# High-voltage digital servo, standard size

**Who and why**
- Drivers and builders of large model cars, boats and small robots. They want much more steering torque in the standard servo opening.
- The product is a position servo with a coreless motor, driven straight from a two-cell lithium pack.

**Performance at 7.4 V**
- Stall torque 4.6 N m (46 kg cm), also through a 20 mm arm.
- Speed 500° per second, unloaded.
- Working torque 1.5 N m for a third of the time.
- Travel 180°. A fault in the electronics must not let the arm turn on past its travel.
- Free play at the output below 0.6°.

**Must fit**
- Panel opening 41 x 21 mm; four 4.5 mm fixings on 48 x 10 mm.
- Output axis on the long centreline, 10 mm from the middle of the fixings, at the lead end.
- Arms with the 25-tooth, 5.9 mm spline and an M3 screw.
- Receiver: JR plug, three contacts at 2.54 mm, rated 3 A steady. Supply 6 to 8.4 V. Pulses of 1520 µs at neutral, 330 Hz.

**Size and mass**
- No more than 28 mm deep behind the panel and 46 mm high overall.
- Under 95 g with its lead.

**Environment and service**
- Outdoors: splashes, dust and mud. No formal sealing rating.
- The owner can change the gears with hand tools.

**Business**
- 10,000 a year.
- A premium model part. Strength counts before cost, but it is still a hobby purchase.
- We are a servo maker with our own small-parts machining. Our gear cutting goes no finer than module 0.3, and we can't hone bores under 3 mm.

## Design

## What 4.6 N m does inside a 20 mm wide case

Heights are from the base, and x runs from the middle of the case toward the output.

- **Arm:** 4.6 N m / 20 mm = 230 N sideways on the spline.
- **Motor:** a 17 x 18 mm coreless motor stalls at 30 mN m at its tags, and about 26.6 mN m once the lead's voltage drop is counted. At 74% efficiency that calls for a reduction of at least 4.6 / (0.0266 x 0.74) = 234. The fuse's 0.02 Ω raises that to 239.
- **Speed:** 23,400 rpm / 247 = 95 rpm, or 568° per second before friction.

## Fitting a 247:1 train into 40 mm

Four spur meshes give 47/7 x 47/13 x 35/10 x 32/11 = 247. The layout decides whether they fit.

| Choice | Option | What settles it |
|---|---|---|
| Gear axes | One axis per gear, in a row | Centres 8.1 + 9 + 9 + 10.75, plus wheel and motor radii of 8.35 and 8.5, make 53.7 mm. The opening is 41 mm. |
| | **Folded over a shared centre pin** | Fits a 40 mm case |
| Second gear's pin | Beside the motor pinion | A 14.4 mm wheel in a 17 mm room can move 1.3 mm sideways. The pin would still stand in the motor pinion's chamber. |
| | **On a tower over the motor pinion** | The gear becomes a bell that covers the tower |
| Output support | Plain bushes | At friction 0.1: 0.1 x 864 N x 3 mm = 0.26 N m, more than the 0.15 N m of torque in hand |
| | **Two ball bearings** | Little friction |
| Case | Moulded glass-filled nylon | Cheaper, but the upper pin seat presses on its pocket with 48 MPa at stall. Warm nylon would creep, and it holds heat in. |
| | **Milled aluminium** | Carries the load and the heat |
| Position sensor | Magnetic chip | The shaft ends 13 mm above the board, so it needs a second board |
| | **Potentiometer on the output axis** | Three wires; its track wears |

## Teeth that survive stall

- **Last mesh:** 4.6 N m / 8 mm = 575 N, at module 0.5.
- **Third mesh:** 4.6 / 2.91 = 1.58 N m, or up to 1.75 with friction. Over 7 mm that is 250 N, at module 0.4.
- **First two meshes:** module 0.3, the finest we cut.

The pressure angle is 25°. By the usual rule a 7-tooth pinion then needs a profile shift of 0.37 against undercut, and gets 0.4. At 20° it would need 0.59. Each wheel has the opposite shift, so centre distances stay standard.

Flank stress in the last two meshes is estimated at 2,230 to 2,270 MPa and root stress at 760 MPa. That calls for carburised steel and makes stall a short-time load.

A hob cannot cut a pinion right up against a larger wheel, and there is no height for a run-out. So each of the three gear pinions is a separate piece. Its own teeth, cut shorter, key it into a toothed hole in its wheel, and retaining compound fills the play. The output wheel sits on its shaft in the same way.

## Shafts, pins and the stop

The last mesh's total force is 575 / cos 25° = 634 N. It lies midway between the 6 x 12 x 3 mm bearings, about 320 N on each. The arm's 230 N acts 4.8 mm above the upper bearing, whose centre is 14.1 mm from the lower one's, and adds 230 x 18.9 / 14.1 = 308 N there. The worst sum is about 620 N against a static rating of 360 N. With the arm pushed the other way, the lower bearing takes 320 + 230 x 4.8 / 14.1 = 400 N. At 1.5 N m the upper one takes 200 N.

Both forces on the third gear push the centre pin the same way, about 840 N together. The upper end takes 840 x 7.6 / 13.2 = 480 N. The pin is a hardened 2.5 mm roller in bronze seats; its bending stress is estimated at 1,300 MPa, with the load spread along the gear's bore. The second pin is 1.5 mm, pressed 2.7 mm into the tower.

A lug under the output wheel meets two shoulders of the case at 95° each way. Contact is 2 x 2.15 mm at 7.3 mm radius: 630 N / 4.3 mm² = 147 MPa, or 172 MPa on a full pack, below the 240 MPa yield of 6061-T6. The stop's force also puts 630 x 11 / 14.1 = 490 N on the lower bearing, nearly square to the gear's 320 N: about 570 N together.

## Heat, current and the lead

At 1.5 N m the motor gives 1.5 / (247 x 0.74) = 8.2 mN m and draws about 2.9 A. For a third of the time, that heats the plug like a steady 2.9 x √(1/3) = 1.7 A, inside its 3 A. Stall draws 9 A. The controller measures current at a shunt, chops it at 10 A and, after about 0.3 s of stall, folds it back to 3 A, so full torque lasts only that long.

If the motor's bridge shorts, the firmware can't stop the current, and without a fuse the lithium pack could set the lead alight. So a slow 5 A fuse sits on the board, between the red core and the bridge. It must carry 10 A for at least 1 s, so 0.3 s of stall leaves it whole. At 40 A it must open within 0.1 s, which warms the lead's 0.33 mm² cores by about 7 K; at 15 A within 3 s, about 31 K. It adds about 0.02 Ω. That it clears a shorted bridge, and that repeated stalls don't wear it out, is to be tested.

The board lies beside the motor's end. A silicone pad, 1.75 mm thick in a 1.4 mm gap, carries heat to the bottom cover and presses the board on its ledges. The lead leaves through a grommet that the bottom cover closes in. Three wires with slack loops reach the sensor, so the board can be lifted out once the motor's two tags are unsoldered.

## Keeping mud out

Thirteen rings seal the two case joints, the shaft and the ten case screws. Each case ring has a 0.6 mm cord in a 0.48 mm gap, a squeeze of a fifth. Sloped lead-ins let the rings slide in.

## How each piece is made at 10,000 a year

| Pieces | Material | Process and what it asks |
|---|---|---|
| Middle case, two covers | 6061-T6 | Milled in two set-ups, tumbled, anodised black; inside corners take a cutter's radius |
| Four wheels | 16MnCr5 | Turned, broached, hobbed, carburised, ground; toothed holes run right through |
| Three gear pinions | 16MnCr5 | Turned, reamed, hobbed, carburised, ground; bores reamed before hardening, as we can't hone them |
| Motor pinion | 16MnCr5 | Turned, broached for the shaft's flat, hobbed, carburised |
| Output shaft | 16MnCr5 | Metal injection moulded for its spline, lug and hub teeth; then slotted, tapped, carburised, ground |
| Three pin seats | Phosphor bronze | Turned and reamed |
| Control board | FR4 | Four layers, etched and reflowed |
| Thermal pad | Silicone | Die cut |
| Grommet | Silicone | Moulded round a core |

Bought: motor, potentiometer, fuse, bearings, pins, shim, rings, screws, and the lead with its plug.

## Building it and opening it again

1. Press the lower seat, second pin and lower bearing into the middle case.
2. Put the motor in from below and fix it with two M1.6 screws from above, through the deck. Fix the sensor from below with two more.
3. Stand the centre pin and lay the shim. Drop in the first gear, second gear, output and third gear, in that order, and grease them.
4. Close the top cover, which already holds its bearing, seats, shaft ring and case ring, with six screws.
5. Thread the lead through the grommet, glue it there, and solder it and the sensor's wires to the board. Seat both, solder the motor's tags, add the pad and close the bottom cover with four screws.

For new gears the owner takes off the arm, the six top screws and the top cover. The output and the three gears on the pins then lift straight off. The motor pinion is bonded to the motor and comes out only with it, from below, after unsoldering.

## Check against the brief

| Target | Verdict |
|---|---|
| 4.6 N m | 26.6 mN m x 247 x 0.74 = 4.86 N m without the fuse, and 4.75 N m with it. The 74% efficiency is assumed: to be tested, with the new motor sockets in place. These and the fuse may together add no more than 7.4 V / 9 A x (4.86 / 4.6 - 1) = 0.046 Ω. The fuse takes 0.02 Ω of that and leaves 0.026 Ω for the sockets. |
| Stall through a 20 mm arm | **Missed** at both bearings: up to 620 N on the upper and 400 N on the lower, against 360 N. Repeated stalls may dent their races. Both must give way to bearings rated for stall on a full pack: 620 x 5.4 / 4.6 = 730 N above and, at the stop, 570 x 5.4 / 4.6 = 670 N below. They need more room, still to be worked out. |
| 500° per second | 568° per second before friction: to be tested |
| 1.5 N m, a third of the time | Bearings hold at 200 N against 360 N, and the plug at 1.7 A against 3 A. The fold-back to 3 A clears the motor's 2.9 A by only 3%, on the assumed efficiency: its level must be set once that is measured. Winding heat to be tested |
| 180° travel, no overrun | Travel met: 90° each way. Overrun missed: the shoulders lie 5° beyond each end, so a fault can turn the arm that far. They must move in, unless the buyer, still to be asked, allows it. They stand the stall torque, but the lower bearing then takes about 570 N, past its 360 N rating. A hit at full speed is to be tested. |
| Play below 0.6° | Estimated 0.45°: to be tested |
| Panel and fixings | Met: 40 x 20 mm body in 41 x 21 mm, four 4.5 mm holes on 48 x 10 mm. The grommet stands out 5.2 mm, so the servo is tipped in lead end first. |
| Output position, spline, M3 | Met: on the centreline, 10 mm from the middle of the fixings; 25 teeth on 5.9 mm; M3 thread |
| Plug, supply, pulses | Plug fits. Its 3 A rating is exceeded for moments at stall, so its maker must confirm 10 A for 0.3 s. Running on 6 to 8.4 V is to be tested on the board. Firmware is still to be written and tested. |
| 28 mm behind panel, 46 mm high | Met as drawn: 25.3 and 41 mm. That leaves 2.7 and 5 mm for the larger bearings, to be checked once they are chosen. |
| Under 95 g | The pieces add up to 83 g, and the lead adds about 4 g. That makes 87 g without the board's chips, the motor sockets and the larger bearings: not shown until it is weighed with them. |
| Splashes, dust, mud | To be tested |
| Gear change by the owner | Met for the output and the three gears on the pins; missed for the motor pinion, which needs a soldering iron and comes with the motor. The motor's tags must plug into sockets on the board, so that motor and pinion change as one with hand tools; whether sockets for 10 A fit there is to be worked out. |
| Cost | Not costed |

Other weak spots:

- On 8.4 V the 10 A limit allows about 5.4 N m, above the stall load that I sized for. The limit must come down, or the teeth and pins be worked out for 5.4 N m, before release.
- Stall takes the gear flanks past their endurance limit. The buyer must say how many stalls they should last, and their width be worked out for that.
- There is no brake, so the output can be turned by hand with the power off.

The model below has neither the new bearings nor the motor sockets, and can't be released without both, nor until the stop's shoulders move in or the buyer allows their 5°.

design.py (build123d, millimetres) builds the pieces and their assembly, and ends with product, the parts list, where each made piece names the folder of its shop programs. Its other words: bodies: what moves as one, the first standing still; joins: how the copies of a body hold; joints: a tree, each at 0 in the pose drawn; flexible: thin and springy; couples: gears, screws, belts and cables; cables: drawn only; order: each copy with the way it comes from, and how far; show: about six seconds of the product at work; part_of: the larger machine; in_place: wound, tied or threaded where it sits; yearly: how many are made in a year; spec: the ratings, loads, sizes and flows of such a product; drives: what moves each axis; tolerances: datums, sizes and fits that matter, by piece. Part 1 of 2:

FILE: design.py
"""Standard-size high-voltage coreless digital servo, 46 kg cm, in a milled aluminium case."""
import math
from collections import namedtuple

from build123d import *


# ---- Case, outside. Its pieces are built in place: base on z = 0, output and lead at +x.
LENGTH, WIDTH, HEIGHT, CORNER_R = 40, 20, 36, 2
BOTTOM_JOINT, TOP_JOINT = 2, 29
SEAM = 0.05  # the covers seat on their spigots and leave this hairline
OUTPUT_X = 10
BOSS_D, BOSS_TOP, BOSS_SLOPE = 13, 37, 30
TOP_CHAMFER = 0.7
SCREW_X, SCREW_Y = 17.5, 7.5
RELIEF_R, TOP_RELIEF, BOTTOM_RELIEF = 2, 34.3, 1.3
MIDDLE_X, MIDDLE_Y, MIDDLE_RELIEF_R = 3.1, 7.85, 1.8
TAB_LENGTH, TAB_WIDTH, TAB_BOTTOM, TAB_TOP, TAB_R, TAB_BLEND = 54, 18, 25.3, 27.8, 2, 6
MOUNT_X, MOUNT_Y, MOUNT_D, MOUNT_SLOT, MOUNT_BLEND = 48, 10, 4.5, 2.8, 0.8  # standard servo mount, four holes on 48 x 10
PIP_D, PIP_OUT = 3, 0.7
GROOVES, GROOVE_LOW, GROOVE_PITCH, GROOVE_W, GROOVE_DEPTH = 6, 6.55, 3.1, 1.5, 0.45
GROOVE_LONG, GROOVE_SHORT, GROOVE_RUNOUT_R = 4.6, 14.5, 6  # x at which a groove leaves each long face

# ---- Case, inside
WALL, RIM = 1.5, 0.5
TOP_SEAT, BOTTOM_SEAT = 27.4, 2.8  # floors of the two recesses
SPIGOT_PLAY, LEAD_IN, SMALL_LEAD_IN = 0.03, 0.3, 0.2  # the small one is for short seats
CORD, GLAND_W, GLAND_H = 0.6, 0.48, 0.8  # case rings, squeezed by a fifth
RING_LEAD_ANGLE, RIM_LEAD, SPIGOT_LEAD = 20, 0.35, 0.3  # lead-ins to ISO 3601-2 on rims and spigots; tumbling rounds their edges, and the rings go in greased
SCREW_CORD, SCREW_GLAND_W, SCREW_GLAND_H = 0.4, 0.5, 0.3  # a ring under each case screw, squeezed by a quarter
MOTOR_FACE, SENSOR_FACE, DECK_TOP = 18.8, 14.5, 21.8  # the deck holds the lower pin seat and the lower bearing
TOWER_D, CHAMBER_D, CHAMBER_TOP = 6.6, 4.2, 23.4  # the tower stands over the motor pinion and carries the second pin
MOTOR_WEB, BAY_W, BAY_CORNER, BAY_R = 1.1, 15.4, 22.3, 3.2  # bay of the sensor, narrower than the board; its corners are cut at x + y
TAG_ROOM_W, TAG_ROOM_TOP, TAG_ROOM_R = 13.4, 3.7, 1.3  # the motor's tags pass under the web
FLOOR, TRAY_WALL, TRAY_CORNER, TRAY_R = 0.6, 1.6, 21.3, 2.2  # hollow of the bottom cover
CEILING, WHEEL_ROOM_R, CUSP_R, PIP_BLEND = 32.7, 7.45, 1, 1.1
STOP_ANGLE, STOP_TOP, STOP_RELIEF_R = 95, 24.25, 1.1  # two shoulders of the deck stop the output
M2_CLEAR, M16_CLEAR, DECK_SINK_D, DECK_SINK, TAP_PAST, DRILL_PAST = 2.2, 1.7, 3.4, 1.6, 0.7, 1.4

# ---- Gear train: 47/7 x 47/13 x 35/10 x 32/11 = 247 to 1
# At the stall torque the last two meshes carry 250 and 575 N: 2270 and 2230 MPa on the flanks, 760 at the roots.
# Thinned teeth and the play on the pins give the output 0.45 deg of backlash.
Gear = namedtuple("Gear", "module thinning tip_cut teeth shift bottom top")  # tip_cut: of a module, off a pinion's teeth, which would run to a point
FIRST_MESH, SECOND_MESH, THIRD_MESH, LAST_MESH = (0.3, 0.02, 0.17), (0.3, 0.02, 0.1), (0.4, 0.01, 0.1), (0.5, 0.01, 0.1)
PRESSURE_ANGLE, ROOT_FILLET = 25, 0.3  # the fillet is the hob's corner, of a module
MOTOR_PINION = Gear(*FIRST_MESH, 7, 0.4, 21.2, 23.1)
FIRST_WHEEL = Gear(*FIRST_MESH, 47, -MOTOR_PINION.shift, 22, 22.9)
FIRST_PINION = Gear(*SECOND_MESH, 13, 0.5, FIRST_WHEEL.bottom, 24.55)
SECOND_WHEEL = Gear(*SECOND_MESH, 47, -FIRST_PINION.shift, 23.15, 24.25)
SECOND_PINION = Gear(*THIRD_MESH, 10, 0.35, 27.6, 32.4)
THIRD_WHEEL = Gear(*THIRD_MESH, 35, -SECOND_PINION.shift, 29.7, SECOND_PINION.top)
THIRD_PINION = Gear(*LAST_MESH, 11, 0.3, FIRST_PINION.top, THIRD_WHEEL.top)
OUTPUT_WHEEL = Gear(*LAST_MESH, 32, -THIRD_PINION.shift, THIRD_PINION.bottom, 29.45)
OUTPUT_HUB = Gear(0.3, 0.02, 0, 24, 0.5, OUTPUT_WHEEL.bottom, OUTPUT_WHEEL.top)  # the wheel is cut from bar; the shaft is moulded for its fine spline
FIRST_STUB_D, SECOND_STUB_D, THIRD_STUB_D, OUTPUT_STUB_D = 4.2, 4.5, 6, 7.6  # shortened teeth that key each pinion, and the shaft, into its wheel
STUB_PLAY, STUB_FLANK_PLAY, STUB_ROOT_PLAY = 0.02, 0.04, 0.15  # both halves are hard, so they slide together and retaining compound fills the play
BELL_D, BELL_BORE, BELL_TOP = 8.8, 7.2, 29.4
Pin = namedtuple("Pin", "d length bottom seat_d seat_play")
END_FLOAT, SEAT_L, SEAT_PRESS = 0.15, 2.8, 0.02
UPPER_SEAT, LOWER_SEAT = THIRD_WHEEL.top + END_FLOAT, FIRST_WHEEL.bottom - SEAT_L  # undersides; the gears run between the seats' faces
CENTRE_PIN = Pin(2.5, 15.8, LOWER_SEAT, 4.5, 0.01)  # lies in a bronze seat at each end; pressing a seat in takes up most of its play
SECOND_PIN = Pin(1.5, 9.8, 24.7, 4, 0.01)  # is pressed into the tower, down to the step that the reamer leaves
SECOND_HOLE, SECOND_PILOT = 1.48, 1.3
FIRST_PLAY, SECOND_PLAY, THIRD_PLAY = 0.03, 0.01, 0.01  # the shop hones no bore under 3: these are reamed before the quench, and gauged after it
SHIM_D, SHIM_PLAY, SHIM_T = 3, 0.1, 0.2
EDGE = 0.15  # on the ends of pins and bores


def centres(pinion, wheel):
    return pinion.module * (pinion.teeth + wheel.teeth) / 2


def tip_d(gear):
    return gear.module * (gear.teeth + 2 + 2 * gear.shift - 2 * gear.tip_cut * (gear.shift > 0))


def root_d(gear):
    return gear.module * (gear.teeth - 2.5 + 2 * gear.shift)


CENTRE_X = OUTPUT_X - centres(THIRD_PINION, OUTPUT_WHEEL)
SECOND_X = CENTRE_X - centres(SECOND_PINION, THIRD_WHEEL)
MOTOR_X = CENTRE_X - centres(MOTOR_PINION, FIRST_WHEEL)

# ---- Output shaft
SPLINE_TEETH, SPLINE_D, SPLINE_ROOT_D, SPLINE_LAND = 25, 5.9, 5.3, 0.1  # 25T servo spline
SPLINE_BOTTOM, SPLINE_TOP, SPLINE_CHAMFER = 36.65, 41, 0.25
ARM_SCREW_D, ARM_THREAD, ARM_DRILL, ARM_SINK_D = 3, 6, 7.6, 3.7  # M3 for the arm's screw
# The last mesh lies midway between the bearings, and puts 320 N on each at the stall torque
BEARING_BORE, BEARING_D, BEARING_W, INNER_RING_D, OUTER_RING_BORE = 6, 12, 3, 7.7, 10.3  # L-1260
RACE_D, RACE_PLAY = 7.1, 0.02
BEARING_SEAT_D, SHAFT_D = BEARING_D - 0.01, BEARING_BORE - 0.01  # outer rings are pressed in, inner rings slide on
LOWER_BEARING, BEARING_WAY_D, RING_ROOM_D, RING_RELIEF = 18.6, 12.6, 8.5, 0.15
COLLAR_D, SHOULDER_D, SHOULDER_BOTTOM, END_PLAY, SHAFT_BOTTOM = 6.7, 8.2, 23.3, 0.1, 16.2
SHAFT_CORD, SHAFT_GLAND_D, SHAFT_GLAND_TOP, LIP_D = 0.6, 6.95, 36.6, 6.2
LUG_BOTTOM, LUG_R, LUG_HALF_ANGLE, LUG_BLEND = 22.1, 8.3, 25, 2.5  # the stop lug, under the wheel
DRIVE_FLAT, DRIVE_GRIP, DRIVE_SLOT_TOP = 2, 0.03, 18.3  # a slot off the middle grips the sensor's D shaft, one way round only

MOTOR_D, MOTOR_L, MOTOR_PLAY, MOTOR_SHAFT_D, MOTOR_NOSE_D, MOTOR_NOSE_H, MOTOR_SCREWS = 17, 18, 0.03, 1.2, 4, 2.2, 10
CAP_D, CAP_L = 16, 2.7
MOTOR_END_D, MOTOR_FLAT = 1, 0.9  # the shaft's end has a flat, which drives the pinion, and a shoulder under it
TAG_X, TAG_Y, TAG_W, TAG_T, TAG_TOP, TAG_L, TAG_HOLE_D = -0.6, 5.5, 1, 0.3, 3.3, 1.8, 1.3
POT_D, POT_H, POT_FLANGE_W, POT_FLANGE_T, POT_SCREW_X, POT_SCREWS = 9, 5, 3.4, 1, 3, 11.2  # its ears lie to one side, so it fits one way round
POT_PILOT_H, POT_SHAFT_D, POT_SHAFT_TOP, POT_PIN_PITCH, POT_PIN_DROP, POT_PIN_L = 1.2, 3, 18, 2.5, 3.5, 1.5
BOARD_T, BOARD_GAP, BOARD_END, BOARD_EARS = 0.8, 0.25, 17.4, -3
BOARD_Z = BOTTOM_SEAT - BOARD_T
FUSE_X, FUSE_Y, FUSE_L, FUSE_W, FUSE_H = 10, 5.2, 6.1, 2.7, 2.7  # on top of the board, beside the wires
LEAD_PAD_X, LEAD_PAD_PITCH, LEAD_HOLE_D = 14.9, 2.1, 1.1
SENSOR_PAD_X, SENSOR_PAD_PITCH, SENSOR_HOLE_D, SENSOR_WIRE_D = 11.7, 1.7, 0.6, 0.7
LOOP_R = 2.3  # the sensor's wires are long enough to lift the board out
PAD_X, PAD_L, PAD_W, PAD_T, PAD_R = 3.3, 5, 15, 1.75, 1  # the pad is squeezed by a fifth and holds the board against its ledges

# ---- Grommet, lead and plug
CORE_D, LEAD_Z, LEAD_DROOP = 1.5, 3.9, 5
NOTCH_W, NOTCH_TOP = 5.8, 5.3
FLANGE_W, FLANGE_BOTTOM, FLANGE_TOP, FLANGE_T, FLANGE_R = 8.4, 1.6, 5.6, 1.3, 0.8
SLEEVE_L, SLEEVE_W, SLEEVE_H, SLEEVE_TIP_W, SLEEVE_TIP_H = 3.9, 6, 3, 5.5, 2.6
HOOK_T, HOOK_TOP = 1, 6.5  # inner flange of the grommet
GRIP, LEAD_WEB = 0.1, 0.7  # the grommet is tight in its notch and on the lead
PLUG_L, PLUG_W, PLUG_T, PLUG_PITCH = 14, 7.9, 2.7, 2.54  # JR servo plug
PLUG_AT, PLUG_HEADING, PLUG_RISE, PLUG_ROLL = (30.6, -20.5, 2.8), 25, 6, 23
TIE_AT, TIE_HEADING, TIE_W, TIE_T, STRAND_PITCH = (17.9, -32.6, 3.9), 44, 4, 0.2, 1.75

# ---- Screws: thread, length, head diameter, head height, key
Screw = namedtuple("Screw", "d length head_d head_h key")
TOP_SCREW = Screw(2, 10, 3.8, 1.6, 1.5)
BOTTOM_SCREW = Screw(2, 5, 3.8, 1.3, 1.3)  # low head
MIDDLE_SCREW = Screw(1.6, 10, 3, 1.6, 1.5)  # ISO 4762
DECK_SCREW = Screw(1.6, 3, 3.2, 1.3, 1.6)  # ISO 7045
KNURLS, KNURL_DEPTH = 24, 0.08  # round the heads of the top screws

CORNERS = [(sx * SCREW_X, sy * SCREW_Y) for sx, sy in ((1, 1), (-1, 1), (-1, -1), (1, -1))]
MIDDLES = [(MIDDLE_X, side * MIDDLE_Y) for side in (1, -1)]
MOUNTS = [(sx * MOUNT_X / 2, sy * MOUNT_Y / 2) for sx, sy in ((1, 1), (1, -1), (-1, -1), (-1, 1))]
MOTOR_HOLES = [(MOTOR_X, side * MOTOR_SCREWS / 2) for side in (1, -1)]
POT_HOLES = [(OUTPUT_X + POT_SCREW_X, side * POT_SCREWS / 2) for side in (1, -1)]
PINS = [(CENTRE_X, CENTRE_PIN), (SECOND_X, SECOND_PIN)]
TAG_PLACES = [(TAG_X, side * TAG_Y) for side in (1, -1)]
LEAD_PADS = [(LEAD_PAD_X, k * LEAD_PAD_PITCH) for k in (-1, 0, 1)]  # ground, supply, signal
SENSOR_PADS = [(SENSOR_PAD_X, k * SENSOR_PAD_PITCH) for k in (-1, 0, 1)]  # ground, wiper, 5 V
UP = (Align.CENTER, Align.CENTER, Align.MIN)
DOWN = (Align.CENTER, Align.CENTER, Align.MAX)


def level(z):
    return Plane.XY.offset(z)


def polar(r, degrees):
    return r * math.cos(math.radians(degrees)), r * math.sin(math.radians(degrees))


def raised(sketch, z):
    """The outline at that height, facing up."""
    return [(f if f.normal_at().Z > 0 else -f).moved(Location((0, 0, z))) for f in sketch.faces()]


def rim_edge(part, d, z):
    """The round edges of that diameter at that height."""
    return [e for e in part.edges().filter_by(GeomType.CIRCLE) if abs(2 * e.radius - d) < 1e-4 and abs(e.arc_center.Z - z) < 1e-4]


def ring_lead_in(face, wire, length):
    """Slopes the wall behind that edge of an end face, so that a case ring slides over it."""
    chamfer(wire.edges(), length * math.tan(math.radians(RING_LEAD_ANGLE)), length, reference=face)


def end_face(part, side):
    """The lowest (0) or highest (-1) flat face."""
    return part.faces().filter_by(Plane.XY).sort_by(Axis.Z)[side]


# ---------------------------------------------------------------- Outlines
def case_outline(inset=0):
    with BuildSketch() as plan:
        RectangleRounded(LENGTH - 2 * inset, WIDTH - 2 * inset, CORNER_R - inset)
    return plan.sketch


def cut_cornered(half_length, half_width, corner):
    """Corners of a rectangle that is cut off along x + y = corner."""
    right = [(corner - half_width, -half_width), (half_length, half_length - corner), (half_length, corner - half_length), (corner - half_width, half_width)]
    return right + [(-x, -y) for x, y in right]


def tab_outline():
    """Case and both tabs; each tab's edge sweeps out into the case's corner."""
    with BuildSketch() as plan:
        RectangleRounded(TAB_LENGTH, TAB_WIDTH, TAB_R)
        add(case_outline())
        fillet([v for v in plan.vertices() if abs(abs(v.Y) - TAB_WIDTH / 2) < 1e-4 and abs(v.X) < LENGTH / 2], TAB_BLEND)
    return plan.sketch


def mount_outline():
    """Four holes, each blended into a slot that runs out past the tab's end."""
    with BuildSketch() as plan:
        with Locations(*MOUNTS):
            Circle(MOUNT_D / 2)
        with GridLocations(TAB_LENGTH, MOUNT_Y, 2, 2):
            Rectangle(TAB_LENGTH - MOUNT_X, MOUNT_SLOT)
        fillet([v for v in plan.vertices() if MOUNT_X / 2 < abs(v.X) < TAB_LENGTH / 2 and abs(abs(v.Y) - MOUNT_Y / 2) > 0.1], MOUNT_BLEND)
    return plan.sketch


def rim_outline():
    with BuildSketch() as plan:
        add(case_outline())
        with Locations((LENGTH / 2 + PIP_OUT - PIP_D / 2, 0)):
            Circle(PIP_D / 2)
        fillet([v for v in plan.vertices() if v.X > LENGTH / 2 - 0.01 and 0.1 < abs(v.Y) < PIP_D], PIP_BLEND)
    return plan.sketch


GROOVE_RUNOUT = math.sqrt(GROOVE_RUNOUT_R**2 - (GROOVE_RUNOUT_R - GROOVE_DEPTH) ** 2)


def groove_outline():
    """One groove at each end; the second is the first after half a turn."""
    face = WIDTH / 2
    with BuildSketch() as band:
        add(case_outline(-1))
        add(case_outline(GROOVE_DEPTH), mode=Mode.SUBTRACT)
        Polygon((GROOVE_LONG + GROOVE_RUNOUT, -WIDTH), (LENGTH, -WIDTH), (LENGTH, WIDTH), (GROOVE_SHORT + GROOVE_RUNOUT, WIDTH),
                (GROOVE_SHORT + GROOVE_RUNOUT, 0), (GROOVE_LONG + GROOVE_RUNOUT, 0), align=None, mode=Mode.INTERSECT)
        with Locations(*[(x + GROOVE_RUNOUT, side * (face - GROOVE_DEPTH + GROOVE_RUNOUT_R)) for x, side in ((GROOVE_LONG, -1), (GROOVE_SHORT, 1))]):
            Circle(GROOVE_RUNOUT_R)
    with BuildSketch() as plan:
        with PolarLocations(0, 2):
            add(band.sketch)
    return plan.sketch


def gear_bay_outline():
    """A round room about each axis; the middle screws stand in the waist."""
    with BuildSketch() as plan:
        with Locations((SECOND_X, 0), (OUTPUT_X, 0)):
            Circle(WIDTH / 2 - WALL)
        with Locations((CENTRE_X, 0)):
            Circle(WHEEL_ROOM_R)
        fillet([v for v in plan.vertices() if abs(v.Y) > 1], CUSP_R)
    return plan.sketch


def tower_outline():
    """The tower stands back from the first wheel, which drops straight onto its pin."""
    with BuildSketch() as plan:
        with Locations((SECOND_X, 0)):
            Circle(TOWER_D / 2)
        with Locations((CENTRE_X, 0)):
            Circle(WHEEL_ROOM_R, mode=Mode.SUBTRACT)
    return plan.sketch


def stop_relief_outline():
    """Room for the tip of the lug, where each stop face meets the wall."""
    angle, reach = STOP_ANGLE + LUG_HALF_ANGLE, WIDTH / 2 - WALL
    with BuildSketch() as plan:
        for side in (1, -1):
            with Locations(Location((OUTPUT_X, 0, 0), (0, 0, side * angle)) * Pos(reach - STOP_RELIEF_R / 2, -side * STOP_RELIEF_R)):
                SlotCenterToCenter(STOP_RELIEF_R, 2 * STOP_RELIEF_R)
    return plan.sketch


def stop_outline():
    """The two shoulders between the first wheel and the way of the lug; the lower bearing passes between them."""
    angle = STOP_ANGLE + LUG_HALF_ANGLE
    with BuildSketch() as plan:
        with Locations((OUTPUT_X, 0)):
            Polygon((0, 0), polar(WIDTH, angle), polar(WIDTH, -angle), align=None)
            Circle(WIDTH / 2 - WALL + 0.5, mode=Mode.INTERSECT)
            Circle(BEARING_WAY_D / 2, mode=Mode.SUBTRACT)
        with Locations((CENTRE_X, 0)):
            Circle(WHEEL_ROOM_R, mode=Mode.SUBTRACT)
        fillet(plan.vertices().sort_by_distance((OUTPUT_X - BEARING_D / 2, 0, 0))[:2], LEAD_IN)
    return plan.sketch


def tag_room_outline():
    with BuildSketch() as plan:
        with Locations((TAG_X, 0)):
            RectangleRounded(MOTOR_D / 2, TAG_ROOM_W, TAG_ROOM_R)
    return plan.sketch


def board_bay_outline():
    with BuildSketch() as plan:
        Polygon(*cut_cornered(LENGTH / 2 - WALL, BAY_W / 2, BAY_CORNER), align=None)
        with Locations((MOTOR_X, 0)):
            Circle(MOTOR_D / 2 + MOTOR_WEB, mode=Mode.SUBTRACT)
            Rectangle(LENGTH, WIDTH, align=(Align.MAX, Align.CENTER), mode=Mode.SUBTRACT)
        fillet(plan.vertices(), BAY_R)
    return plan.sketch


def tray_outline():
    with BuildSketch() as plan:
        Polygon(*cut_cornered(LENGTH / 2 - TRAY_WALL, WIDTH / 2 - TRAY_WALL, TRAY_CORNER), align=None)
        fillet(plan.vertices(), TRAY_R)
    return plan.sketch


def board_outline():
    """The board lies beside the motor, with an ear on each side of its cap."""
    half_width = WIDTH / 2 - TRAY_WALL - BOARD_GAP
    with BuildSketch() as plan:
        Polygon(*cut_cornered(BOARD_END, half_width, TRAY_CORNER - 2 * BOARD_GAP)[:4], (BOARD_EARS, half_width), (BOARD_EARS, -half_width), align=None)
        with Locations((MOTOR_X, 0)):
            Circle(CAP_D / 2 + BOARD_GAP, mode=Mode.SUBTRACT)
    return plan.sketch


def crown_outline(middle=False):
    """A cover's outer face, less the reliefs of its screws."""
    with BuildSketch() as plan:
        Rectangle(LENGTH, WIDTH)
        with Locations(*[(x + math.copysign(RELIEF_R, x), y + math.copysign(RELIEF_R, y)) for x, y in CORNERS]):
            RectangleRounded(4 * RELIEF_R, 4 * RELIEF_R, RELIEF_R, mode=Mode.SUBTRACT)
        if middle:
            with Locations(*[(x, math.copysign(WIDTH / 2, y)) for x, y in MIDDLES]):
                SlotCenterToCenter(WIDTH - 2 * MIDDLE_Y, 2 * MIDDLE_RELIEF_R, rotation=90, mode=Mode.SUBTRACT)
    return plan.sketch


def lug_outline():
    """A sector that grows out of the shaft's collar."""
    with BuildSketch() as plan:
        Polygon((0, 0), polar(WIDTH, -LUG_HALF_ANGLE), polar(WIDTH, LUG_HALF_ANGLE), align=None)
        Circle(LUG_R, mode=Mode.INTERSECT)
        Circle(COLLAR_D / 2)
        fillet([v for v in plan.vertices() if 0 < v.X < COLLAR_D / 2 and abs(v.Y) > 0.1], LUG_BLEND)
    return plan.sketch


def tooth_points(gear, outer_d=None, inner_d=None, thinning=None):
    """Radius and half angle of a tooth: at the foot, middle and top of its root fillet, and at five places up its involute."""
    pitch_r, alpha, rho = gear.module * gear.teeth / 2, math.radians(PRESSURE_ANGLE), ROOT_FILLET * gear.module
    base_r, root_r, tip_r = pitch_r * math.cos(alpha), (inner_d or root_d(gear)) / 2, (outer_d or tip_d(gear)) / 2
    thick = gear.module * (math.pi / 2 + 2 * gear.shift * math.tan(alpha)) - (gear.thinning if thinning is None else thinning)

    def half_angle(r):
        roll = math.acos(min(base_r / r, 1))
        return math.degrees(thick / 2 / pitch_r + math.tan(alpha) - alpha - math.tan(roll) + roll)
    centre_r = root_r + rho
    if centre_r > math.hypot(base_r, rho):
        blend_r, foot = math.hypot(base_r, math.sqrt(centre_r**2 - base_r**2) - rho), half_angle(centre_r) + math.degrees(rho / base_r)
    else:  # below the base circle the flank is radial
        blend_r, foot = math.sqrt(centre_r**2 - rho**2), half_angle(base_r) + math.degrees(math.asin(rho / centre_r))
    centre, low, high = (Vector(polar(r, a)) for r, a in ((centre_r, foot), (root_r, foot), (blend_r, half_angle(blend_r))))
    middle = centre + (low + high - 2 * centre).normalized() * rho
    start = max(base_r, blend_r)
    radii = [blend_r] + [start + (tip_r - start) * (k / 4) ** 1.5 for k in range(5)]
    return [(root_r, foot), (middle.length, math.degrees(math.atan2(middle.Y, middle.X))), *[(r, half_angle(r)) for r in radii]]


def gear_outline(gear, **form):
    """Involute teeth with round roots, the first one centred on +x."""
    tooth, pitch = tooth_points(gear, **form), 360 / gear.teeth
    (root_r, foot), (tip_r, land) = tooth[0], tooth[-1]
    with BuildSketch() as plan:
        with BuildLine():
            for turn in (k * pitch for k in range(gear.teeth)):
                for side in (-1, 1):
                    points = [polar(r, turn + side * a) for r, a in tooth]
                    ThreePointArc(points[:3])
                    if points[2] != points[3]:
                        Line(points[2:4])
                    ThreePointArc(points[3::2])
                ThreePointArc(polar(tip_r, turn - land), polar(tip_r, turn), polar(tip_r, turn + land))
                Line(polar(root_r, turn + foot), polar(root_r, turn + pitch - foot))
        make_face()
    return plan.sketch


def spline_outline():
    pitch = 360 / SPLINE_TEETH
    tip, root = (math.degrees(SPLINE_LAND / d) for d in (SPLINE_D, SPLINE_ROOT_D))
    tooth = ((SPLINE_ROOT_D, root - pitch / 2), (SPLINE_D, -tip), (SPLINE_D, tip), (SPLINE_ROOT_D, pitch / 2 - root))
    with BuildSketch() as plan:
        Polygon(*[polar(d / 2, k * pitch + a) for k in range(SPLINE_TEETH) for d, a in tooth], align=None)
    return plan.sketch


def motor_socket_outline():
    """The motor pinion's hole; its flat lies under the first tooth."""
    with BuildSketch() as plan:
        Circle((MOTOR_END_D + STUB_PLAY) / 2)
        with Locations((MOTOR_FLAT + (STUB_PLAY - MOTOR_END_D) / 2, 0)):
            Rectangle(MOTOR_END_D, MOTOR_END_D, align=(Align.MIN, Align.CENTER), mode=Mode.SUBTRACT)
    return plan.sketch


def socket_form(pinion, stub_d):
    """A wheel's toothed hole centres on the tips of the pinion's shortened teeth, and drives by their flanks."""
    return dict(outer_d=stub_d + STUB_PLAY, inner_d=root_d(pinion) + STUB_ROOT_PLAY, thinning=pinion.thinning - STUB_FLANK_PLAY)


# ---------------------------------------------------------------- Case
TOP_THREAD = TOP_SEAT - (TOP_RELIEF - TOP_SCREW.length) + TAP_PAST
MIDDLE_THREAD = TOP_SEAT - (TOP_RELIEF - MIDDLE_SCREW.length) + TAP_PAST
BOTTOM_THREAD = BOTTOM_RELIEF + BOTTOM_SCREW.length - BOTTOM_SEAT + TAP_PAST
SENSOR_THREAD = DECK_SCREW.length - POT_FLANGE_T + TAP_PAST
PITCH = {2: 0.4, 1.6: 0.35}


def make_middle_case():
    with BuildPart() as case:
        extrude(raised(case_outline(), BOTTOM_JOINT), TAB_BOTTOM - BOTTOM_JOINT)
        for k in range(GROOVES):
            extrude(raised(groove_outline(), GROOVE_LOW + k * GROOVE_PITCH), GROOVE_W, mode=Mode.SUBTRACT)
        extrude(raised(tab_outline(), TAB_BOTTOM), TAB_TOP - TAB_BOTTOM)
        extrude(raised(rim_outline(), TAB_TOP), TOP_JOINT - TAB_TOP)
        extrude(raised(mount_outline(), TAB_BOTTOM), TAB_TOP - TAB_BOTTOM, mode=Mode.SUBTRACT)

        # Recesses for the covers' spigots
        extrude(raised(case_outline(RIM), TOP_SEAT), TOP_JOINT - TOP_SEAT, mode=Mode.SUBTRACT)
        extrude(raised(case_outline(RIM), BOTTOM_JOINT), BOTTOM_SEAT - BOTTOM_JOINT, mode=Mode.SUBTRACT)
        for side in (0, -1):
            rim = end_face(case, side)
            ring_lead_in(rim, rim.inner_wires()[0], RIM_LEAD)

        # Gear bay with the tower and the stops
        extrude(raised(gear_bay_outline(), DECK_TOP), TOP_SEAT - DECK_TOP, mode=Mode.SUBTRACT)
        extrude(raised(stop_relief_outline(), DECK_TOP), TOP_SEAT - DECK_TOP, mode=Mode.SUBTRACT)
        extrude(raised(tower_outline(), DECK_TOP), TOP_SEAT - DECK_TOP)
        extrude(raised(stop_outline(), DECK_TOP), STOP_TOP - DECK_TOP)

        # Motor bore, board bay and the grommet's notch
        with Locations((MOTOR_X, 0, BOTTOM_SEAT)):
            Cylinder(MOTOR_D / 2, MOTOR_FACE - BOTTOM_SEAT, align=UP, mode=Mode.SUBTRACT)
            Cylinder(CHAMBER_D / 2, CHAMBER_TOP - BOTTOM_SEAT, align=UP, mode=Mode.SUBTRACT)
        chamfer(rim_edge(case, MOTOR_D, BOTTOM_SEAT), SMALL_LEAD_IN)
        extrude(raised(board_bay_outline(), BOTTOM_SEAT), SENSOR_FACE - BOTTOM_SEAT, mode=Mode.SUBTRACT)
        extrude(raised(tag_room_outline(), BOTTOM_SEAT), TAG_ROOM_TOP - BOTTOM_SEAT, mode=Mode.SUBTRACT)
        with Locations((LENGTH / 2, 0, BOTTOM_JOINT)):
            Box(4 * WALL, NOTCH_W, NOTCH_TOP - BOTTOM_JOINT, align=UP, mode=Mode.SUBTRACT)

        # Seats of the lower bearing, the sensor's pilot and the pins
        for x, d, floor in ((OUTPUT_X, BEARING_SEAT_D, LOWER_BEARING), (OUTPUT_X, RING_ROOM_D, SENSOR_FACE), (CENTRE_X, CENTRE_PIN.seat_d, LOWER_SEAT)):
            with Locations((x, 0, floor)):
                Cylinder(d / 2, DECK_TOP - floor, align=UP, mode=Mode.SUBTRACT)
        with Locations((OUTPUT_X, 0, DECK_TOP)):
            Cone(BEARING_SEAT_D / 2, BEARING_WAY_D / 2, (BEARING_WAY_D - BEARING_SEAT_D) / 2, align=DOWN, mode=Mode.SUBTRACT)
        with Locations((SECOND_X, 0, TOP_SEAT)):
            Cylinder(SECOND_HOLE / 2, TOP_SEAT - SECOND_PIN.bottom, align=DOWN, mode=Mode.SUBTRACT)
            Cylinder(SECOND_PILOT / 2, TOP_SEAT - CHAMBER_TOP, align=DOWN, mode=Mode.SUBTRACT)
        chamfer(rim_edge(case, CENTRE_PIN.seat_d, DECK_TOP) + rim_edge(case, SECOND_HOLE, TOP_SEAT), EDGE)

        # Screw holes
        with Locations(level(DECK_TOP)), Locations(*MOTOR_HOLES):
            Cylinder(M16_CLEAR / 2, DECK_TOP - MOTOR_FACE, align=DOWN, mode=Mode.SUBTRACT)
            Cylinder(DECK_SINK_D / 2, DECK_SINK, align=DOWN, mode=Mode.SUBTRACT)
        for places, mouth, size, thread, way in ((CORNERS, TOP_SEAT, TOP_SCREW, TOP_THREAD, DOWN), (MIDDLES, TOP_SEAT, MIDDLE_SCREW, MIDDLE_THREAD, DOWN),
                                                 (CORNERS, BOTTOM_SEAT, BOTTOM_SCREW, BOTTOM_THREAD, UP), (POT_HOLES, SENSOR_FACE, DECK_SCREW, SENSOR_THREAD, UP)):
            with Locations(level(mouth)), Locations(*places):
                Cylinder(size.d / 2, thread, align=way, mode=Mode.SUBTRACT)
                Cylinder((size.d - PITCH[size.d]) / 2, thread + DRILL_PAST - TAP_PAST, align=way, mode=Mode.SUBTRACT)
    return case.part


BEARING_TOP, SEAT_TOP = CEILING + BEARING_W, UPPER_SEAT + SEAT_L


def make_top_cover():
    with BuildPart() as cover:
        extrude(raised(crown_outline(middle=True), TOP_RELIEF), HEIGHT - TOP_RELIEF)
        chamfer(cover.edges().group_by(Axis.Z)[-1], TOP_CHAMFER)
        extrude(raised(case_outline(), TOP_JOINT + SEAM), TOP_RELIEF - TOP_JOINT - SEAM)
        with Locations((OUTPUT_X, 0, HEIGHT)):
            Cone(BOSS_D / 2, BOSS_D / 2 - (BOSS_TOP - HEIGHT) * math.tan(math.radians(BOSS_SLOPE)), BOSS_TOP - HEIGHT, align=UP)

        # Spigot, rebated for the ring, and the room for the gears
        extrude(raised(case_outline(RIM + SPIGOT_PLAY), TOP_SEAT + GLAND_H), TOP_JOINT + SEAM - TOP_SEAT - GLAND_H)
        extrude(raised(case_outline(RIM + GLAND_W), TOP_SEAT), GLAND_H)
        spigot = end_face(cover, 0)
        ring_lead_in(spigot, spigot.outer_wire(), SPIGOT_LEAD)
        extrude(raised(gear_bay_outline(), TOP_SEAT), CEILING - TOP_SEAT, mode=Mode.SUBTRACT)

        # Bearing seat, gland and lip; pockets of the pin seats
        with Locations((OUTPUT_X, 0, CEILING)):
            for d, top in ((BEARING_SEAT_D, BEARING_TOP), (RING_ROOM_D, BEARING_TOP + RING_RELIEF), (SHAFT_GLAND_D, SHAFT_GLAND_TOP), (LIP_D, BOSS_TOP)):
                Cylinder(d / 2, top - CEILING, align=UP, mode=Mode.SUBTRACT)
        chamfer(rim_edge(cover, BEARING_SEAT_D, CEILING), LEAD_IN)
        for x, axle in PINS:
            with Locations((x, 0, CEILING)):
                Cylinder(axle.seat_d / 2, SEAT_TOP - CEILING, align=UP, mode=Mode.SUBTRACT)
            chamfer(rim_edge(cover, axle.seat_d, CEILING), EDGE)
        for places, size, clear in ((CORNERS, TOP_SCREW, M2_CLEAR), (MIDDLES, MIDDLE_SCREW, M16_CLEAR)):
            with Locations(level(TOP_RELIEF)), Locations(*places):
                Cylinder(clear / 2, TOP_RELIEF - TOP_SEAT, align=DOWN, mode=Mode.SUBTRACT)
                Cylinder(size.d / 2 + SCREW_GLAND_W, SCREW_GLAND_H, align=DOWN, mode=Mode.SUBTRACT)
    return cover.part


def make_bottom_cover():
    with BuildPart() as cover:
        extrude(crown_outline(), BOTTOM_RELIEF)
        extrude(raised(case_outline(), BOTTOM_RELIEF), BOTTOM_JOINT - SEAM - BOTTOM_RELIEF)
        # Spigot that carries the ring, and the hollow for the board and the motor's cap
        extrude(raised(case_outline(RIM + GLAND_W), BOTTOM_JOINT - SEAM), BOTTOM_SEAT - BOTTOM_JOINT + SEAM)
        spigot = end_face(cover, -1)
        ring_lead_in(spigot, spigot.outer_wire(), SPIGOT_LEAD)
        extrude(raised(tray_outline(), FLOOR), BOTTOM_SEAT - FLOOR, mode=Mode.SUBTRACT)
        with Locations(*CORNERS):
            Cylinder(M2_CLEAR / 2, BOTTOM_SEAT, align=UP, mode=Mode.SUBTRACT)
            Cylinder(BOTTOM_SCREW.d / 2 + SCREW_GLAND_W, BOTTOM_RELIEF + SCREW_GLAND_H, align=UP, mode=Mode.SUBTRACT)
    return cover.part


# ---------------------------------------------------------------- Gears, each about its own axis at its height in the case
def pinion(gear, bore, stub_d, stub_end, shoulder):
    """From stub_end to the shoulder the teeth are shortened; both ends have a lead-in."""
    lead, tip, outside, far_end = math.copysign(LEAD_IN, shoulder - stub_end), tip_d(gear) / 2, tip_d(gear), gear.bottom + gear.top - stub_end
    with BuildPart() as part:
        extrude(raised(gear_outline(gear), gear.bottom), gear.top - gear.bottom)
        with BuildSketch(Plane.XZ):
            Polygon((stub_d / 2 - LEAD_IN, stub_end), (stub_d / 2, stub_end + lead), (stub_d / 2, shoulder), (outside, shoulder), (outside, stub_end), align=None)
            Polygon((tip - LEAD_IN, far_end), (tip + LEAD_IN, far_end - 2 * lead), (tip + LEAD_IN, far_end), align=None)
        revolve(axis=Axis.Z, mode=Mode.SUBTRACT)
        with Locations((0, 0, gear.bottom)):
            Cylinder(bore / 2, gear.top - gear.bottom, align=UP, mode=Mode.SUBTRACT)
        chamfer(rim_edge(part, bore, gear.bottom) + rim_edge(part, bore, gear.top), EDGE)
    return part.part


def flat_wheel(gear, mate, stub_d):
    with BuildPart() as part:
        extrude(raised(gear_outline(gear), gear.bottom), gear.top - gear.bottom)
        extrude(raised(gear_outline(mate, **socket_form(mate, stub_d)), gear.bottom), gear.top - gear.bottom, mode=Mode.SUBTRACT)
    return part.part


def make_first_pinion():
    return pinion(FIRST_PINION, CENTRE_PIN.d + FIRST_PLAY, FIRST_STUB_D, FIRST_WHEEL.bottom, FIRST_WHEEL.top)


def make_second_pinion():
    return pinion(SECOND_PINION, SECOND_PIN.d + SECOND_PLAY, SECOND_STUB_D, SECOND_PINION.bottom, BELL_TOP)


def make_third_pinion():
    return pinion(THIRD_PINION, CENTRE_PIN.d + THIRD_PLAY, THIRD_STUB_D, THIRD_WHEEL.top, THIRD_WHEEL.bottom)


def make_first_wheel():
    return flat_wheel(FIRST_WHEEL, FIRST_PINION, FIRST_STUB_D)


def make_third_wheel():
    return flat_wheel(THIRD_WHEEL, THIRD_PINION, THIRD_STUB_D)


def make_second_wheel():
    """A bell over the tower: teeth at its rim, the pinion in its crown."""
    gear = SECOND_WHEEL
    with BuildPart() as wheel:
        extrude(raised(gear_outline(gear), gear.bottom), gear.top - gear.bottom)
        with Locations((0, 0, gear.bottom)):
            Cylinder(BELL_D / 2, BELL_TOP - gear.bottom, align=UP)
            Cylinder(BELL_BORE / 2, SECOND_PINION.bottom - gear.bottom, align=UP, mode=Mode.SUBTRACT)
        chamfer(rim_edge(wheel, BELL_D, BELL_TOP), SMALL_LEAD_IN)
        extrude(raised(gear_outline(SECOND_PINION, **socket_form(SECOND_PINION, SECOND_STUB_D)), SECOND_PINION.bottom), BELL_TOP - SECOND_PINION.bottom, mode=Mode.SUBTRACT)
    return wheel.part


def make_motor_pinion():
    gear = MOTOR_PINION
    with BuildPart() as part:
        extrude(raised(gear_outline(gear), gear.bottom), gear.top - gear.bottom)
        extrude(raised(motor_socket_outline(), gear.bottom), gear.top - gear.bottom, mode=Mode.SUBTRACT)
    return part.part


COLLAR_TOP, COLLAR_BOTTOM = CEILING - END_PLAY, LOWER_BEARING + BEARING_W
DRIVE_SLOT_Y, DRIVE_SLOT_W = (DRIVE_FLAT - POT_SHAFT_D) / 2, DRIVE_FLAT - DRIVE_GRIP


def make_output_gear():
    return flat_wheel(OUTPUT_WHEEL, OUTPUT_HUB, OUTPUT_STUB_D)


def make_output_shaft():
    hub = OUTPUT_HUB
    with BuildPart() as output:
        extrude(raised(spline_outline(), SPLINE_BOTTOM), SPLINE_TOP - SPLINE_BOTTOM)
        extrude(raised(gear_outline(hub, outer_d=OUTPUT_STUB_D), hub.bottom), hub.top - hub.bottom)
        with BuildSketch(Plane.XZ):
            for r, top, size in ((SPLINE_D / 2, SPLINE_TOP, SPLINE_CHAMFER), (OUTPUT_STUB_D / 2, hub.top, LEAD_IN)):
                Polygon((r - size, top), (r + size, top - 2 * size), (r + size, top), align=None)
        revolve(axis=Axis.Z, mode=Mode.SUBTRACT)
        # Journals with their lead-ins, collars, the wheel's shoulder and the stop lug
        journal, collar, shoulder = SHAFT_D / 2, COLLAR_D / 2, SHOULDER_D / 2
        add(turned((0, SHAFT_BOTTOM), (journal - LEAD_IN, SHAFT_BOTTOM), (journal, SHAFT_BOTTOM + LEAD_IN), (journal, COLLAR_BOTTOM), (collar, COLLAR_BOTTOM),
                   (collar, SHOULDER_BOTTOM), (shoulder, SHOULDER_BOTTOM), (shoulder, hub.bottom), (collar, hub.bottom), (collar, COLLAR_TOP),
                   (journal, COLLAR_TOP), (journal, SPLINE_BOTTOM), (SPLINE_ROOT_D / 2 - EDGE, BOSS_TOP + EDGE), (0, BOSS_TOP + EDGE)))
        extrude(raised(lug_outline(), LUG_BOTTOM), hub.bottom - LUG_BOTTOM)
        # Slot for the sensor's shaft, with a flared mouth
        with BuildSketch(Plane.YZ):
            side = [(DRIVE_SLOT_W / 2 + LEAD_IN, SHAFT_BOTTOM), (DRIVE_SLOT_W / 2, SHAFT_BOTTOM + LEAD_IN), (DRIVE_SLOT_W / 2, DRIVE_SLOT_TOP)]
            with Locations((DRIVE_SLOT_Y, 0)):
                Polygon(*side, *[(-y, z) for y, z in side[::-1]], align=None)
        extrude(amount=SHAFT_D, both=True, mode=Mode.SUBTRACT)
        with Locations((0, 0, SPLINE_TOP)):
            CounterSinkHole(ARM_SCREW_D / 2, ARM_SINK_D / 2, ARM_THREAD, counter_sink_angle=90)
            Cylinder((ARM_SCREW_D - 0.5) / 2, ARM_DRILL, align=DOWN, mode=Mode.SUBTRACT)
    return output.part


def seat_for(axle):
    """z = 0 is the face that the gear runs on and the pin enters; the other end is pressed in first."""
    outer, bore = axle.seat_d + SEAT_PRESS, axle.d + axle.seat_play
    with BuildPart() as seat:
        Cylinder(outer / 2, SEAT_L, align=UP)
        Cylinder(bore / 2, SEAT_L, align=UP, mode=Mode.SUBTRACT)
        chamfer(rim_edge(seat, bore, 0) + rim_edge(seat, outer, SEAT_L), LEAD_IN)
    return seat.part


def make_pin_seat():
    return seat_for(CENTRE_PIN)


def make_small_pin_seat():
    return seat_for(SECOND_PIN)


# ---------------------------------------------------------------- Board, pad and grommet
def make_control_board():
    with BuildPart() as board:
        with BuildSketch():
            add(board_outline())
            for places, d in ((TAG_PLACES, TAG_HOLE_D), (LEAD_PADS, LEAD_HOLE_D), (SENSOR_PADS, SENSOR_HOLE_D)):
                with Locations(*places):
                    Circle(d / 2, mode=Mode.SUBTRACT)
        extrude(amount=BOARD_T)
    return board.part


def make_thermal_pad():
    with BuildPart() as pad:
        with BuildSketch():
            RectangleRounded(PAD_L, PAD_W, PAD_R)
        extrude(amount=PAD_T)
    return pad.part


def across(x, z):
    """A sketch plane square to x."""
    return Plane((x, 0, z), x_dir=(0, 1, 0), z_dir=(1, 0, 0))


LEAD_WAY = Vector(math.cos(math.radians(LEAD_DROOP)), 0, -math.sin(math.radians(LEAD_DROOP)))


def lead_z(x):
    """Height of the lead in the grommet, x from the case's end face."""
    return LEAD_Z + x * LEAD_WAY.Z / LEAD_WAY.X


def lead_passage(length):
    with BuildPart() as passage:
        with BuildSketch(Plane((0, 0, LEAD_Z), x_dir=(0, 1, 0), z_dir=LEAD_WAY)):
            Rectangle(2 * CORE_D, LEAD_WEB)
            with GridLocations(CORE_D, 0, 3, 1):
                Circle((CORE_D - GRIP) / 2)
        extrude(amount=length, both=True)
    return passage.part


def grommet_body():
    """The grommet without the lead's passage; x = 0 is the case's end face."""
    with BuildPart() as body:
        with BuildSketch(across(0, (FLANGE_BOTTOM + FLANGE_TOP) / 2)):
            RectangleRounded(FLANGE_W, FLANGE_TOP - FLANGE_BOTTOM, FLANGE_R)
        extrude(amount=FLANGE_T)
        for x, w, h in ((FLANGE_T, SLEEVE_W, SLEEVE_H), (FLANGE_T + SLEEVE_L, SLEEVE_TIP_W, SLEEVE_TIP_H)):
            with BuildSketch(across(x, lead_z(x))):
                RectangleRounded(w, h, 0.4 * h)
        loft()
        # Neck, a foot that closes the rim, and the inner flange
        behind = (Align.MAX, Align.CENTER, Align.MAX)
        with Locations((0, 0, NOTCH_TOP + GRIP)):
            for length, floor in ((WALL, BOTTOM_SEAT), (RIM, BOTTOM_JOINT - SEAM)):
                Box(length, NOTCH_W + 2 * GRIP, NOTCH_TOP - floor + 2 * GRIP, align=behind)
        with Locations((-WALL, 0, HOOK_TOP)):
            Box(HOOK_T, NOTCH_W + 2 * GRIP, HOOK_TOP - BOTTOM_SEAT + GRIP, align=behind)
    return body.part


def make_grommet():
    with BuildPart() as grommet:
        add(grommet_body())
        add(lead_passage(2 * SLEEVE_L), mode=Mode.SUBTRACT)
    return grommet.part


# ---------------------------------------------------------------- Bought parts
def turned(*points):
    with BuildPart() as part:
        with BuildSketch(Plane.XZ):
            Polygon(*points, align=None)
        revolve(axis=Axis.Z)
    return part.part


CAN_WALL, FLANGE_DEPTH, CAP_DEPTH, MAGNET_D, MAGNET_END, CUP_D, CUP_WALL = 1, 2.5, 1.5, 12.4, 12.5, 14.5, 0.8


def make_motor_stator():
    """Can, front flange, magnet and brush cap with its two bent tags; z = 0 is the front face."""
    r, bore = (MOTOR_D - MOTOR_PLAY) / 2, MOTOR_SHAFT_D / 2 + 0.02
    with BuildPart() as stator:
        add(turned((bore, MOTOR_NOSE_H), (bore, -MAGNET_END), (MAGNET_D / 2, -MAGNET_END), (MAGNET_D / 2, -FLANGE_DEPTH), (r - CAN_WALL, -FLANGE_DEPTH),
                   (r - CAN_WALL, CAP_DEPTH - MOTOR_L), (bore, CAP_DEPTH - MOTOR_L), (bore, -MOTOR_L), (CAP_D / 2, -MOTOR_L), (CAP_D / 2, CAP_L - MOTOR_L),
                   (r, CAP_L - MOTOR_L), (r, 0), (MOTOR_NOSE_D / 2, 0), (MOTOR_NOSE_D / 2, MOTOR_NOSE_H)))
        chamfer(rim_edge(stator, 2 * r, 0) + rim_edge(stator, CAP_D, -MOTOR_L), LEAD_IN)
        with GridLocations(0, MOTOR_SCREWS, 1, 2):
            Cylinder(DECK_SCREW.d / 2, FLANGE_DEPTH, align=DOWN, mode=Mode.SUBTRACT)
        root = math.sqrt((CAP_D / 2) ** 2 - (TAG_Y + TAG_W / 2) ** 2)
        with Locations((TAG_X - MOTOR_X, 0, TAG_TOP - MOTOR_FACE)), GridLocations(0, 2 * TAG_Y, 1, 2):
            Box(TAG_X - MOTOR_X - root, TAG_W, TAG_T, align=(Align.MAX, Align.CENTER, Align.MAX))
            Box(TAG_T, TAG_W, TAG_L, align=DOWN)
    return stator.part


def make_motor_rotor():
    """Shaft, commutator, disc and the self-supporting cup winding."""
    r, top, disc, mouth = MOTOR_SHAFT_D / 2, MOTOR_PINION.top - MOTOR_FACE, -MAGNET_END - 0.5, -FLANGE_DEPTH - 0.5
    end, shoulder = CAP_DEPTH - MOTOR_L + 0.2, MOTOR_PINION.bottom - MOTOR_FACE
    with BuildPart() as rotor:
        add(turned((0, top), (0, -MOTOR_L), (r, -MOTOR_L), (r, end), (2 * r, end), (2 * r, disc - 1), (CUP_D / 2, disc - 1), (CUP_D / 2, mouth),
                   (CUP_D / 2 - CUP_WALL, mouth), (CUP_D / 2 - CUP_WALL, disc), (r, disc), (r, shoulder), (MOTOR_END_D / 2, shoulder), (MOTOR_END_D / 2, top)))
        chamfer(rim_edge(rotor, MOTOR_END_D, top), EDGE)
        with Locations((MOTOR_FLAT - MOTOR_END_D / 2, 0, shoulder)):
            Box(MOTOR_END_D, MOTOR_END_D, top - shoulder, align=(Align.MIN, Align.CENTER, Align.MIN), mode=Mode.SUBTRACT)
    return rotor.part

def make_potentiometer_body():
    """z = 0 is the face that lies under the deck; its pins point toward the motor."""
    with BuildPart() as body:
        with BuildSketch():
            Circle(POT_D / 2)
            Rectangle(POT_D / 2, 3 * POT_PIN_PITCH, align=(Align.MAX, Align.CENTER))
        extrude(amount=-POT_H)
        with BuildSketch():
            with Locations((POT_SCREW_X, 0)):
                SlotCenterToCenter(POT_SCREWS, POT_FLANGE_W, rotation=90)
                with GridLocations(0, POT_SCREWS, 1, 2):
                    Circle(M16_CLEAR / 2, mode=Mode.SUBTRACT)
        extrude(amount=-POT_FLANGE_T)
        Cylinder((RING_ROOM_D - 2 * MOTOR_PLAY) / 2, POT_PILOT_H, align=UP)
        chamfer(body.edges().group_by(Axis.Z)[-1], LEAD_IN)
        with Locations((0, 0, -POT_H / 2)):
            Cylinder(POT_SHAFT_D / 2 + 0.02, POT_H / 2 + POT_PILOT_H, align=UP, mode=Mode.SUBTRACT)
        with Locations((-POT_D / 2, 0, -POT_PIN_DROP)), GridLocations(0, POT_PIN_PITCH, 1, 3):
            Box(POT_PIN_L, TAG_W, TAG_T, align=(Align.MAX, Align.CENTER, Align.CENTER))
    return body.part


def make_potentiometer_shaft():
    top = POT_SHAFT_TOP - SENSOR_FACE
    with BuildPart() as shaft:
        with Locations((0, 0, top)):
            Cylinder(POT_SHAFT_D / 2, top + POT_H / 2 - END_PLAY, align=DOWN)
            with Locations((0, DRIVE_FLAT, 0)):
                Box(POT_SHAFT_D, POT_SHAFT_D, top - POT_PILOT_H - END_PLAY, align=DOWN, mode=Mode.SUBTRACT)
        chamfer(shaft.edges().group_by(Axis.Z)[-1], SMALL_LEAD_IN)
    return shaft.part


def ring(outer_d, bore, height):
    with BuildPart() as part:
        Cylinder(outer_d / 2, height, align=UP)
        Cylinder(bore / 2, height, align=UP, mode=Mode.SUBTRACT)
    return part.part


def make_bearing_inner_ring():
    with BuildPart() as inner:
        add(ring(INNER_RING_D, BEARING_BORE, BEARING_W))
        chamfer(inner.edges().filter_by(GeomType.CIRCLE).group_by(SortBy.RADIUS)[0], EDGE)
        with Locations((0, 0, BEARING_W / 4)):
            add(ring(BEARING_D, RACE_D, BEARING_W / 2), mode=Mode.SUBTRACT)
    return inner.part


def make_bearing_outer_ring():
    """The outer ring, with the track of the balls as one band."""
    with BuildPart() as outer:
        add(ring(BEARING_D, OUTER_RING_BORE, BEARING_W))
        chamfer(outer.edges().filter_by(GeomType.CIRCLE).group_by(SortBy.RADIUS)[-1], EDGE)
        with Locations((0, 0, BEARING_W / 4 + RACE_PLAY)):
            add(ring(OUTER_RING_BORE, RACE_D + 2 * RACE_PLAY, BEARING_W / 2 - 2 * RACE_PLAY))
    return outer.part


def make_fuse():
    with BuildPart() as fuse:
        Box(FUSE_L, FUSE_W, FUSE_H, align=UP)
    return fuse.part


def make_small_shim():
    return ring(SHIM_D, SECOND_PIN.d + SHIM_PLAY, SHIM_T)


def pin(d, length):
    with BuildPart() as part:
        Cylinder(d / 2, length, align=UP)
        chamfer(part.edges().filter_by(GeomType.CIRCLE), EDGE)
    return part.part


def make_centre_pin():
    return pin(CENTRE_PIN.d, CENTRE_PIN.length)


def make_second_pin():
    return pin(SECOND_PIN.d, SECOND_PIN.length)


def screw(size, edge, cross=False, knurled=False):
    with BuildPart() as part:
        Cylinder(size.head_d / 2, size.head_h, align=UP)
        fillet(part.edges().group_by(Axis.Z)[-1], edge)
        Cylinder(size.d / 2, size.length, align=DOWN)
        chamfer(part.edges().group_by(Axis.Z)[0], 0.12 * size.d)
        with BuildSketch(level(size.head_h)):
            if cross:
                Rectangle(size.key, size.key / 4)
                Rectangle(size.key / 4, size.key)
            else:
                RegularPolygon(size.key / 2, 6, major_radius=False)
        extrude(amount=-0.6 * size.head_h, mode=Mode.SUBTRACT)
        if knurled:
            with PolarLocations(size.head_d / 2, KNURLS):
                Cylinder(KNURL_DEPTH, size.head_h, align=UP, mode=Mode.SUBTRACT)
    return part.part


def make_top_screw():
    return screw(TOP_SCREW, 0.35, knurled=True)


def make_middle_screw():
    return screw(MIDDLE_SCREW, 0.25)


def make_bottom_screw():
    return screw(BOTTOM_SCREW, 0.45)


def make_deck_screw():
    return screw(DECK_SCREW, 0.7, cross=True)


def make_case_ring():
    """A round cord, stretched round a cover's spigot."""
    path = case_outline(RIM + GLAND_W / 2).wire()
    with BuildPart() as seal:
        with BuildSketch(Plane(path @ 0, z_dir=path % 0)):
            Circle(CORD / 2)
        sweep(path=path)
    return seal.part


def o_ring(bore, cord):
    with BuildPart() as seal:
        Torus((bore + cord) / 2, cord / 2)
    return seal.part


def make_shaft_ring():
    return o_ring(BEARING_BORE, SHAFT_CORD)


def make_screw_ring():
    return o_ring(TOP_SCREW.d, SCREW_CORD)


def make_small_screw_ring():
    return o_ring(MIDDLE_SCREW.d, SCREW_CORD)


CONTACT_W, CONTACT_L, CONTACT_X, WINDOW_X, WINDOW_L, LANCE_L = 1.8, 9, 4, 9, 1.6, 3


def make_plug_housing():
    """The lead enters at x = 0; two chamfered edges key the plug."""
    with BuildPart() as housing:
        Box(PLUG_L, PLUG_W, PLUG_T, align=(Align.MIN, Align.CENTER, Align.CENTER))
        chamfer(housing.edges().filter_by(Axis.X).group_by(Axis.Z)[-1], 0.4)
        with GridLocations(0, PLUG_PITCH, 1, 3):
            Box(CONTACT_X + CONTACT_L, CONTACT_W, CONTACT_W, align=(Align.MIN, Align.CENTER, Align.CENTER), mode=Mode.SUBTRACT)
            Box(PLUG_L, 1, 1, align=(Align.MIN, Align.CENTER, Align.CENTER), mode=Mode.SUBTRACT)
            with Locations((WINDOW_X, 0, 0)):
                Box(WINDOW_L, CONTACT_W, PLUG_T, align=(Align.MIN, Align.CENTER, Align.MAX), mode=Mode.SUBTRACT)
                with GridLocations(0, CONTACT_W - 0.3, 1, 2):
                    Box(LANCE_L, 0.3, PLUG_T, align=(Align.MAX, Align.CENTER, Align.MAX), mode=Mode.SUBTRACT)
    return housing.part


def make_plug_contact():
    with BuildPart() as contact:
        Box(CONTACT_L, CONTACT_W, CONTACT_W, align=(Align.MIN, Align.CENTER, Align.CENTER))
        with Locations((CONTACT_L, 0, 0)):
            Box(CONTACT_L / 2, 0.7, 0.7, align=(Align.MAX, Align.CENTER, Align.CENTER), mode=Mode.SUBTRACT)
    return contact.part


def make_twist_tie():
    """A foil band round the four strands of the hank, its twisted ends behind."""
    width, height = 3 * STRAND_PITCH + CORE_D + 0.1, 3 * CORE_D + 0.1
    with BuildPart() as tie:
        with BuildSketch(Plane.YZ):
            RectangleRounded(width + 2 * TIE_T, height + 2 * TIE_T, CORE_D / 2 + TIE_T)
            RectangleRounded(width, height, CORE_D / 2, mode=Mode.SUBTRACT)
        extrude(amount=TIE_W / 2, both=True)
        with BuildSketch(level(-TIE_T / 2)):
            back = width / 2 + TIE_T / 2
            Polygon((-1, back), (0.5, back), (-6.5, back + 6.5), (-8.5, back + 4.5), align=None)
        extrude(amount=2 * TIE_T, dir=(0, 0, 1))
    return tie.part


# ---------------------------------------------------------------- Places
def meshing(driven, driven_turn, toward, driver):
    """The turn at which a gear falls into the gaps of its neighbour, which sees it in the direction toward."""
    return (toward + 180 - (180 - driven.teeth * (toward - driven_turn)) / driver.teeth) % (360 / driver.teeth)


THIRD_TURN = meshing(OUTPUT_WHEEL, 0, 180, THIRD_PINION)
SECOND_TURN = meshing(THIRD_WHEEL, THIRD_TURN, 180, SECOND_PINION)
FIRST_TURN = meshing(SECOND_WHEEL, SECOND_TURN, 0, FIRST_PINION)
MOTOR_TURN = meshing(FIRST_WHEEL, FIRST_TURN, 180, MOTOR_PINION)
PLUG_PLACE = Location(PLUG_AT, (0, 0, PLUG_HEADING)) * Rotation(0, -PLUG_RISE, 0) * Rotation(-PLUG_ROLL, 0, 0)
TIE_PLACE = Location(TIE_AT, (0, 0, TIE_HEADING)) * Rotation(0, -7, 0)


def strand(k):
    """Where the k-th strand, counted from the front, runs through the tie."""
    return [(*(TIE_PLACE * Pos(x, (k - 1.5) * STRAND_PITCH, 0)).position, 90) for x in (TIE_W / 2, -TIE_W / 2)]


# The middle of the ribbon from the grommet to the plug: x, y, z, and how far it stands on edge
HANK = [(30, -1, 3.5, 25), (35.5, -6, 5.4, 65), (38.9, -14.5, 7.9, 75), (37.3, -22.5, 8.5, 80), (33, -27.5, 7.3, 90), *strand(0),
        (11, -46, 2.6, 90), (6.5, -51.3, 2.3, 90), (0.5, -51.8, 2.3, 90), (-1.4, -45.3, 2.3, 90), (2, -39.3, 2.3, 90), (7.8, -35.1, 2.8, 90), *strand(3)[::-1],
        (22, -22, 5.6, 90), (25.5, -16.5, 7.8, 90), (31, -13, 9.7, 90), (35.6, -16, 10, 90), (34.3, -21.3, 9, 90), (28, -24, 7.8, 90), (22.8, -26.4, 6.1, 90), *strand(2),
        (8.8, -36.6, 2.9, 90), (3.2, -40.6, 2.3, 90), (0.3, -45.6, 2.3, 90), (1.5, -50.4, 2.3, 90), (5.5, -49.9, 2.3, 90), (9.6, -45, 2.6, 90), *strand(1)[::-1],
        (23.6, -28.5, 2.8, 75), (26.8, -24, 2.4, 10)]
